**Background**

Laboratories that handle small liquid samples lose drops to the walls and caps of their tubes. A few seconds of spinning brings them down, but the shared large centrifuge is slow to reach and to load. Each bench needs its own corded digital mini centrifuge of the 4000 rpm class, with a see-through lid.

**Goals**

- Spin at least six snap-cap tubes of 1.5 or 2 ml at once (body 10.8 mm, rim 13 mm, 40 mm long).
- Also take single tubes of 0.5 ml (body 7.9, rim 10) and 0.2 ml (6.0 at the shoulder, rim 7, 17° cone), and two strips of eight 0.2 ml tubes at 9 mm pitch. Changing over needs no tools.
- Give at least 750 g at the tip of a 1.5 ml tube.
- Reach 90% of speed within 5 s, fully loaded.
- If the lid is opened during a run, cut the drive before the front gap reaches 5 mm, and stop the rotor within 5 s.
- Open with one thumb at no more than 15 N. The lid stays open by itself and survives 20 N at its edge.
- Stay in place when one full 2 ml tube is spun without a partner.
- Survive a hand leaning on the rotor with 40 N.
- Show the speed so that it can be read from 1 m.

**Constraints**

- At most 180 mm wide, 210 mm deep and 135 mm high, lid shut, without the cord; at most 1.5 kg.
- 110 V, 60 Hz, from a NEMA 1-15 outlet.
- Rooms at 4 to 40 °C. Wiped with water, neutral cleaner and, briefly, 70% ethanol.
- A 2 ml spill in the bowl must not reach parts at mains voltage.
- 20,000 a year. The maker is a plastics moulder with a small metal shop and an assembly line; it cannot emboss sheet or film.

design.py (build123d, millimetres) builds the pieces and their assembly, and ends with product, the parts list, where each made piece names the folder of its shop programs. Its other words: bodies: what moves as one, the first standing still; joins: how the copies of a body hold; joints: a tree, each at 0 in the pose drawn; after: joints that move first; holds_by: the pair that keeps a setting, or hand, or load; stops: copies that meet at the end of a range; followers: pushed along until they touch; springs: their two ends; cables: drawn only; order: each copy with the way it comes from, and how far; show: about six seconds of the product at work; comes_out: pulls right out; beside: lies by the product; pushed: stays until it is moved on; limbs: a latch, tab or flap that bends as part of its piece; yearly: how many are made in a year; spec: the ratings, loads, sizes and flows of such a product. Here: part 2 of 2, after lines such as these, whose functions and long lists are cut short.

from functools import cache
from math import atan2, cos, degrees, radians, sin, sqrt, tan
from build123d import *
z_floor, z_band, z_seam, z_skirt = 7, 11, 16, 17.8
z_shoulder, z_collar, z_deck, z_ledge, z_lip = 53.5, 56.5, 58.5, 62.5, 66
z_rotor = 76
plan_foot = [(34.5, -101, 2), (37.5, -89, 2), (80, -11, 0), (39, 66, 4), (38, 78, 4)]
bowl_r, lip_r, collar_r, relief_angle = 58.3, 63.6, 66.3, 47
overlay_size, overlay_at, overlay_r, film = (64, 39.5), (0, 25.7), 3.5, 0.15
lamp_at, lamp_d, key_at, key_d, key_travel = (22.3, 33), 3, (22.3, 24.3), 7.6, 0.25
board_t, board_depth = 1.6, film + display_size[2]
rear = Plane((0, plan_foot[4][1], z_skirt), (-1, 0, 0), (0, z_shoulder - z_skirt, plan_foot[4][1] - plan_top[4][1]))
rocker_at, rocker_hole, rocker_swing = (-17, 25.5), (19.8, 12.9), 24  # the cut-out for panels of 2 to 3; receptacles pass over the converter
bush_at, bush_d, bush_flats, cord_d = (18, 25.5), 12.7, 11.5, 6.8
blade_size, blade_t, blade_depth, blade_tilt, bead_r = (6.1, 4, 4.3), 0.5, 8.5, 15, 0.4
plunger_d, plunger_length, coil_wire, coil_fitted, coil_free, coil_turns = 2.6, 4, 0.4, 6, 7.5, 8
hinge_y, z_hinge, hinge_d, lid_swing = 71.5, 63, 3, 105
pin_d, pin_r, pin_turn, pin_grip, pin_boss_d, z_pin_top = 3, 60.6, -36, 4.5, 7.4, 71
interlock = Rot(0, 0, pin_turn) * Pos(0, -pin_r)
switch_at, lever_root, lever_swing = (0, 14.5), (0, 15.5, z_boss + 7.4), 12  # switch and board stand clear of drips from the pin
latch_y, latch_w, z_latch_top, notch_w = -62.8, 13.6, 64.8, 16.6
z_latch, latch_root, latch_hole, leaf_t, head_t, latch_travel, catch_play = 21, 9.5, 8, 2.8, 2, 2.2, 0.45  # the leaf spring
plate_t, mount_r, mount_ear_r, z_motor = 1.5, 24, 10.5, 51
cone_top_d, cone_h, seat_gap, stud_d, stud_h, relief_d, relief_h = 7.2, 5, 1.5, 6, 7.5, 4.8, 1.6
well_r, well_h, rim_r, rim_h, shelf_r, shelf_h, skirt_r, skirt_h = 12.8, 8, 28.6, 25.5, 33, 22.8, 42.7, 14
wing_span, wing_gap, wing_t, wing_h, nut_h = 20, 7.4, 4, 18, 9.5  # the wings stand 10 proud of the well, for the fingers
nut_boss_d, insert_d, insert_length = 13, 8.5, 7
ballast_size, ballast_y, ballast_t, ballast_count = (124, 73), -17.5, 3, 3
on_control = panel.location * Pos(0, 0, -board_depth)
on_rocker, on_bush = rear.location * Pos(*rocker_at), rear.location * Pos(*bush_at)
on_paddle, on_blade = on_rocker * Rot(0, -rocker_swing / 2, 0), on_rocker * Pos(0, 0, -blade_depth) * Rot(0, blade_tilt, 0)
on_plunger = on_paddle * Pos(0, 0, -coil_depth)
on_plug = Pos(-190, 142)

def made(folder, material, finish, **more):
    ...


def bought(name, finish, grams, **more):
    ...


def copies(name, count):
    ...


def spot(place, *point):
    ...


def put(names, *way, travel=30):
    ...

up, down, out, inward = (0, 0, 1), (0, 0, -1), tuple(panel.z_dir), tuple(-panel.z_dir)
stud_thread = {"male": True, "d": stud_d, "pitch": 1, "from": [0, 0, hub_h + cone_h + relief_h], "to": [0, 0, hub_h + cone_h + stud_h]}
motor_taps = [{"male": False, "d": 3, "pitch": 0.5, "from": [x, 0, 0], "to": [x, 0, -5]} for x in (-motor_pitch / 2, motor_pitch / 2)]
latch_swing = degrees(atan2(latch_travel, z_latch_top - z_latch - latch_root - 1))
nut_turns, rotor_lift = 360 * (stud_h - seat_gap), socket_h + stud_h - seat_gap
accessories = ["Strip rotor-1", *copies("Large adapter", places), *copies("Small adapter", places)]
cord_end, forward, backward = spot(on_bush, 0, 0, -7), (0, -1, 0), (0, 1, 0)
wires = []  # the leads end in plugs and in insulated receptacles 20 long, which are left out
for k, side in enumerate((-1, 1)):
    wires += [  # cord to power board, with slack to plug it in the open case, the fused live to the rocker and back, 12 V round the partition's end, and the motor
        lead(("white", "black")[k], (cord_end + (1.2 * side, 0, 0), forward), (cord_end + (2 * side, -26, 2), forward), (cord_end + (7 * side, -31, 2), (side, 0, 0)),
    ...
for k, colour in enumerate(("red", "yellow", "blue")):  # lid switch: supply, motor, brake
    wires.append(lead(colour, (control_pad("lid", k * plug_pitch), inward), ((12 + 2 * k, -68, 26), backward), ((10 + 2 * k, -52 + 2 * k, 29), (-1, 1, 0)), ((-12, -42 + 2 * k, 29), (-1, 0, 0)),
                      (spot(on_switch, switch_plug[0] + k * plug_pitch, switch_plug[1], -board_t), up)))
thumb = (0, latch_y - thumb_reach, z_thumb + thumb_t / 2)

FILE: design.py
acts = [
    {"act": "power switch rocker", "joint": "power", "from": 0, "to": rocker_swing, "grip": "Rocker-1", "at": spot(on_rocker, 5.5, 0, 4.6), "hold": "Housing-1",
     "by": ["Rocker spring-1", ["Rocker plunger-1", "Contact blade-1"]], "curve": [[0, 4.6], [6, 3], [12, 1.1], [16, 0], [rocker_swing, -1.6]], "source": "worked"},
    {"act": "lid latch", "joint": "latch", "from": 0, "to": latch_swing, "grip": "Latch-1", "at": thumb, "hold": "Housing-1",
     "by": ["latch"], "curve": [[0, 0], [latch_swing, 13]], "source": "worked"},
    {"act": "open the dome", "joint": "lid", "from": 0, "to": lid_swing, "grip": "Dome-1", "at": spot(Rot(0, 0, relief_angle / 2), 0, -collar_r, z_ledge), "hold": "Housing-1",  # the rim, over the finger relief
     "by": ["weight"], "curve": [[0, 0.3], [35, 0.2], [69, 0], [lid_swing, -0.2]], "source": "worked"},
    {"act": "tube into hole", "mate": "tube 1.5", "from": 0, "to": 38, "hold": "Angle rotor-1", "by": ["sliding fit"], "curve": [[0, 0], [37, 0.1], [38, 1]], "source": "usual, under 2 N"},
    {"act": "close the dome", "joint": "lid", "from": lid_swing, "to": 0, "grip": "Dome-1", "at": (0, -60, z_ledge + 19.7), "hold": "Housing-1",
     "by": [["latch", "Dome-1"], ["Lid switch lever-1", "Interlock pin-1"]],
     "curve": [[lid_swing, 0.2], [69, 0], [2, -0.3], [1.5, 0.3], [1.4, 2.5], [1.3, 4.8], [1.2, 7], [1.05, 10], [1, 3.1], [0.25, 3.8], [0.2, 0.5], [0, 1]], "source": "worked"},
    {"act": "key press", "joint": "start key", "from": 0, "to": key_travel, "grip": "Start key-1", "at": spot(on_control, *key_at, board_depth - film), "hold": "Housing-1",
     "by": ["the bought switch's dome", "the film"], "curve": [[0, 0], [0.15, 2.3], [0.22, 2], [key_travel, 3.2]], "source": "usual for such keys, 2 to 4 N"},
    {"act": "tube from hole", "mate": "tube 1.5", "from": 0, "to": 38, "hold": "Angle rotor-1", "by": ["sliding fit"], "curve": [[0, 0.5], [2, 0.1], [38, 0]], "source": "usual, under 2 N"},
    {"act": "undo the wing nut", "joint": "nut", "from": 0, "to": nut_turns, "grip": "Rotor nut-1", "at": (wing_span / 3, wing_t / 2 - 0.25, z_rotor + wing_h - 3), "hold": "Angle rotor-1",
     "by": [["Rotor nut-1", "Angle rotor-1"], ["Nut insert-1", "Hub-1"]], "curve": [[0, 300], [30, 10], [nut_turns, 5]], "source": "usual: tightened to 0.4 N m"},
    {"act": "lift the rotor off", "joint": "rotor lift", "from": 0, "to": rotor_lift, "grip": "Angle rotor-1", "at": (0, -skirt_r, z_rotor + skirt_h + 1), "hold": "Housing-1",
     "by": ["weight"], "curve": [[0, 0.35], [rotor_lift, 0.35]], "source": "worked"},
    {"act": "lift", "mate": "bench", "from": 0, "to": 50, "grip": "Housing-1", "at": (*plan_foot[2][:2], z_skirt),  # a hand on each flank
     "by": ["suction", "weight"], "curve": [[0, 0], [2, 30], [3, 11], [50, 11]], "source": "weight worked, suction guessed"}]
tapping, wide_washer = {"bought": "TAPPING 2.9x9.5"}, bought("penny washer M3, 3.2 x 12 x 1", "zinc steel", 0.8)
motor, key = "DC motor 12 V 6 W 5000 rpm, winding 6 ohm, 28 x 33", "tactile switch 6 x 6 with round cap, 12 V 50 mA, 1.6 N"
lid_switch = "sealed changeover lever microswitch IP67, 30 V 3 A, 0.8 N to press and 0.5 N to release"  # 0.35 N lifts the unlatched dome
insert_thread = {"male": False, "d": stud_d, "pitch": 1, "from": [0, 0, 0], "to": [0, 0, -insert_length]}
power_switch = f"snap-in rocker switch 250 V 6 A, 21 x 15, 5 N; its spring: wire {coil_wire}, outer {plunger_d}, free length {coil_free}, {coil_turns} active coils, 3 N/mm"

product = {
    "name": "Digital mini centrifuge",
    "yearly": 20000,
    "pieces": {
        "Base": made("base", "ABS V0", "black plastic"),
        "Housing": made("housing", "ABS V0", "#f4eff7 plastic"),
        "Dome": made("dome", "PC", "#5866f0 clear"),
        "Latch": made("latch", "acetal (POM)", "#f4eff7 plastic"),
        "Hinge pin": made("hinge_pin", "stainless steel 304", "stainless steel"),
        "Interlock pin": made("interlock_pin", "stainless steel 304", "stainless steel"),
        "Motor cover": made("motor_cover", "ABS", "black plastic"),
        "Angle rotor": made("angle_rotor", "PA6-GF30", "black plastic"),
        "Strip rotor": made("strip_rotor", "PA6-GF30", "black plastic"),
        "Large adapter": made("large_adapter", "PP", "black plastic"),
        "Small adapter": made("small_adapter", "PP", "black plastic"),
        "Rotor nut": made("rotor_nut", "PA6-GF30", "black plastic"),
        "Hub": made("hub", "brass C360", "brass", threads=[stud_thread]),
        "Motor plate": made("motor_plate", "steel DC01", "zinc steel"),
        "Ballast": made("ballast", "steel DC01", "zinc steel"),
        "Isolator": made("isolator", "rubber NR", "black rubber"),
        "Foot": made("foot", "rubber NBR", "black rubber"),
        "Overlay": made("overlay", "polyester film", "#e4edf3 clear", flexible=True),
        "Control board": made("control_board", "FR4", "black"),
        "Power board": made("power_board", "FR4", "green"),
        "Switch board": made("switch_board", "FR4", "green"),
        "Motor": bought(motor, "zinc steel", 65, threads=motor_taps), "Motor shaft": bought(motor, "steel", 1.4),
        "Display": bought("LED display, four red digits 0.36 inch, 30 x 14", "#3a0a12 plastic", 5, inside="#e01820 plastic"),
        "Lamp": bought("LED 3 mm red 2 V 10 mA on a spacer", "#8a1018 plastic", 0.2),
        "Key switch": bought(key, "black plastic", 0.3), "Start key": bought(key, "#aee6f5 plastic", 0.2),
        "Lid switch": bought(lid_switch, "black plastic", 0.6), "Lid switch lever": bought(lid_switch, "stainless steel", 0.1),
        "Power switch": bought(power_switch, "black plastic", 3), "Rocker": bought(power_switch, "black plastic", 1),
        "Rocker plunger": bought(power_switch, "white plastic", 0.03, material="acetal (POM)"), "Contact blade": bought(power_switch, "brass", 0.24, material="brass C260"),
        "Rocker spring": bought(power_switch, "steel", 0.07, material="spring steel"),
        "Cord bush": bought("strain relief bush, cord clamp for a double-D hole of 12.7 x 11.5", "black plastic", 1),
        "Plug": bought("mains plug NEMA 1-15P 125 V, moulded on its cord", "black plastic", 90),
        "Nut insert": bought("knurled mould-in insert M6, 8.5 x 7", "brass", 1.7, material="brass", threads=[insert_thread]),
        "Drive pin": {"bought": "ISO2338 2.5x16", "material": "stainless steel 304", "finish": "stainless steel"}, "Set screw": {"bought": "ISO4026 M3x4"}, "Motor screw": {"bought": "ISO7045 M3x5"},
        "Mount washer": wide_washer, "Ballast washer": wide_washer,
        **dict.fromkeys(["Mount screw", "Switch screw", "Ballast screw", "Case screw", "Latch screw"], tapping),
        **dict.fromkeys(["Control screw", "Power screw"], {"bought": "TAPPING 2.2x6.5"}),
    },
    "bodies": {"frame": ["Base-1"], "dome": ["Dome-1", "Interlock pin-1"], "spindle": ["Motor shaft-1", "Hub-1", "Drive pin-1", "Set screw-1"], "rotor": ["Angle rotor-1"],
               "nut": ["Rotor nut-1", "Nut insert-1"], "lever": ["Lid switch lever-1"], "stem": ["Start key-1"], "paddle": ["Rocker-1", "Rocker spring-1"],
               "plunger": ["Rocker plunger-1"], "blade": ["Contact blade-1"]},
    "joins": [["Hinge pin-1", "Housing-1", "press"], ["Interlock pin-1", "Dome-1", "press"], ["Rotor nut-1", "Nut insert-1", "overmould"],
              ["Drive pin-1", "Hub-1", "press"], ["Latch-1", "Base-1", "press"], ["Motor cover-1", "Housing-1", "glue"],
              ["Overlay-1", "Housing-1", "glue"], ["Power switch-1", "Housing-1", "snap"], ["Cord bush-1", "Housing-1", "snap"], ["Lid switch-1", "Switch board-1", "solder"],
              *[[part, "Control board-1", "solder"] for part in ("Display-1", "Lamp-1", "Key switch-1")], *[[part, "Base-1", "snap"] for part in copies("Foot", 4)],
              ["Set screw-1", "Hub-1", "glue"], *[[part, "Motor-1", "glue"] for part in copies("Motor screw", 2)]],  # glue here is thread locker
    "joints": [
        {"name": "lid", "type": "hinge", "on": "frame", "moves": "dome", "at": [0, hinge_y, z_hinge], "axis": [-1, 0, 0], "range": [0, lid_swing],
         "after": {"latch": latch_swing}, "holds_by": ["Latch-1", "Dome-1"]},
        {"name": "spin", "type": "hinge", "on": "frame", "moves": "spindle", "at": [0, 0, z_motor], "axis": up},
        {"name": "nut", "type": "screw", "on": "spindle", "moves": "nut", "at": [0, 0, z_rotor], "axis": up, "pitch": 1, "range": [0, nut_turns],
         "after": {"latch": latch_swing, "lid": lid_swing}, "comes_out": True},
        {"name": "rotor lift", "type": "slide", "on": "spindle", "moves": "rotor", "at": [0, 0, z_rotor], "axis": up, "range": [0, rotor_lift],
         "after": {"latch": latch_swing, "lid": lid_swing, "nut": nut_turns}, "comes_out": True, "holds_by": ["Rotor nut-1", "Angle rotor-1"]},
        {"name": "interlock", "type": "hinge", "on": "frame", "moves": "lever", "at": spot(interlock, *lever_root), "axis": spot(Rot(0, 0, pin_turn), -1, 0, 0), "range": [0, lever_swing]},
        {"name": "start key", "type": "slide", "on": "frame", "moves": "stem", "at": spot(on_control, *key_at, 3), "axis": inward, "range": [0, key_travel]},
        {"name": "power", "type": "hinge", "on": "frame", "moves": "paddle", "at": on_rocker.position, "axis": rear.y_dir, "range": [0, rocker_swing],
         "holds_by": ["Rocker plunger-1", "Contact blade-1"]},
        {"name": "plunger", "type": "slide", "on": "paddle", "moves": "plunger", "at": on_plunger.position, "axis": Plane(on_plunger).z_dir, "range": [0, 1]},
        {"name": "contact", "type": "hinge", "on": "frame", "moves": "blade", "at": on_blade.position, "axis": -rear.y_dir, "range": [0, 2 * blade_tilt]}],
    "limbs": [{"name": "latch", "of": "Latch-1", "box": [[-10, -10, latch_root + 1], [10, 5, z_latch_top - z_latch + 1]], "at": [0, latch_y, z_latch + latch_root + 1], "axis": [-1, 0, 0], "range": [0, latch_swing]}],
    "stops": [{"joint": "lid", "at": 0, "between": ["Dome-1", "Housing-1"]}, {"joint": "lid", "at": lid_swing, "between": ["Dome-1", "Housing-1"]},
              {"joint": "latch", "at": latch_swing, "between": ["latch", "Housing-1"]},
              *[{"joint": "power", "at": end, "between": ["Rocker-1", "Power switch-1"]} for end in (0, rocker_swing)]],
    "followers": [{"joint": "interlock", "between": ["Lid switch lever-1", "Interlock pin-1"], "toward": 1},
                  {"joint": "contact", "between": ["Contact blade-1", "Rocker-1"], "pushed": True},
                  {"joint": "plunger", "between": ["Rocker plunger-1", "Contact blade-1"], "toward": -1}],
    "springs": [{"copy": "Rocker spring-1", "from": ["paddle", spot(on_plunger, 0, 0, coil_fitted)], "to": ["plunger", on_plunger.position]}],
    "beside": accessories,
    "cables": [
        {"d": cord_d, "finish": "black plastic", "through": [["frame", spot(on_bush, 0, 0, -7), rear.z_dir], ["frame", spot(on_bush, 0, 0, 8), rear.z_dir],
                                                           ["frame", [-55, 140, 30], [-0.9, 0.35, -0.15]], ["frame", [-120, 156, 12], [-1, 0, -0.2]], ["frame", spot(on_plug, 0, 0, 7), [-1, 0, 0]]]}, *wires],
    "order": [
        put("Base-1", *up), put(copies("Foot", 4), *down), *[put(plate, *up, travel=45) for plate in copies("Ballast", ballast_count)],
        put(copies("Ballast washer", 3), *up), put(copies("Ballast screw", 3), *up), put("Power board-1", *up), put(copies("Power screw", 4), *up),
        {"group": "hub", "steps": [put("Hub-1", *up), put("Drive pin-1", *backward)]},
        {"group": "drive", "steps": [put(["Motor-1", "Motor shaft-1"], *up), put("Motor plate-1", *up), put(copies("Motor screw", 2), *up),
                                     put(copies("Isolator", 3), *up), put("@hub", *up), put("Set screw-1", 1, 0, 0)]},
        {"group": "controls", "steps": [put("Control board-1", *out), put("Display-1", *out), put("Lamp-1", *out), put(["Key switch-1", "Start key-1"], *out)]},
        {"group": "interlock", "steps": [put("Switch board-1", *up), put(["Lid switch-1", "Lid switch lever-1"], *up)]},
        {"group": "shell", "steps": [
            put("Housing-1", *up), put("Motor cover-1", *up),
            put("@controls", *inward, travel=60), put(copies("Control screw", 4), *inward, travel=60), put("Overlay-1", *out),
            put("@interlock", *down, travel=50), put(copies("Switch screw", 2), *down, travel=50),
            put(["Power switch-1", "Rocker-1", "Rocker spring-1", "Rocker plunger-1", "Contact blade-1"], *rear.z_dir), put("Cord bush-1", *rear.z_dir),
            put("@drive", *down, travel=80), put(copies("Mount washer", 3), *down, travel=50), put(copies("Mount screw", 3), *down, travel=50)]},
        put("@shell", *up, travel=50), put(copies("Case screw", 4), *down, travel=60), put("Latch-1", *up, travel=55), put("Latch screw-1", *down),
        {"group": "wing nut", "steps": [put("Nut insert-1", *up), put("Rotor nut-1", *up)]},  # the nut is moulded over its insert
        put("Angle rotor-1", *up), put("@wing nut", *up),
        {"group": "lid", "steps": [put("Dome-1", *up), put("Interlock pin-1", *down)]},
        put("@lid", *up, travel=60), put("Hinge pin-1", 1, 0, 0, travel=75), put("Plug-1", *up), put(accessories, *up)],
    "show": [{"move": {"latch": latch_swing}, "seconds": 0.3}, {"move": {"lid": lid_swing}, "seconds": 1}, {"move": {"lid": 0}, "seconds": 1}, {"move": {"latch": 0}, "seconds": 0.2},
             {"move": {"power": rocker_swing}, "seconds": 0.3}, {"light": True, "seconds": 0.2}, {"move": {"start key": key_travel}, "seconds": 0.2}, {"move": {"start key": 0}, "seconds": 0.2},
             {"move": {"spin": 2160}, "seconds": 3, "steady": True}],
    "spec": {"grams": 1140, "volts": 110, "watts": 10, "rpm": 4000, "rcf": 850, "range_c": [4, 40], "wetted": [], "meets": ["water", "ethanol"],
             "mates": [["Angle rotor-1", "tube 1.5 hole"], ["Angle rotor-1", "tube 2 hole"], ["Strip rotor-1", "pitch 9"], ["Strip rotor-1", "tube 0.2 hole"], ["Large adapter-1", "tube 0.5 hole"], ["Small adapter-1", "tube 0.2 hole"]],
             "loads": [{"joint": "lid", "newtons": 25}, {"joint": "spin", "newton_metres": 0.03}, {"joint": "nut", "newton_metres": 1.5},
                       {"on": "Angle rotor-1", "newtons": 50, "way": down}], "acts": acts},
}
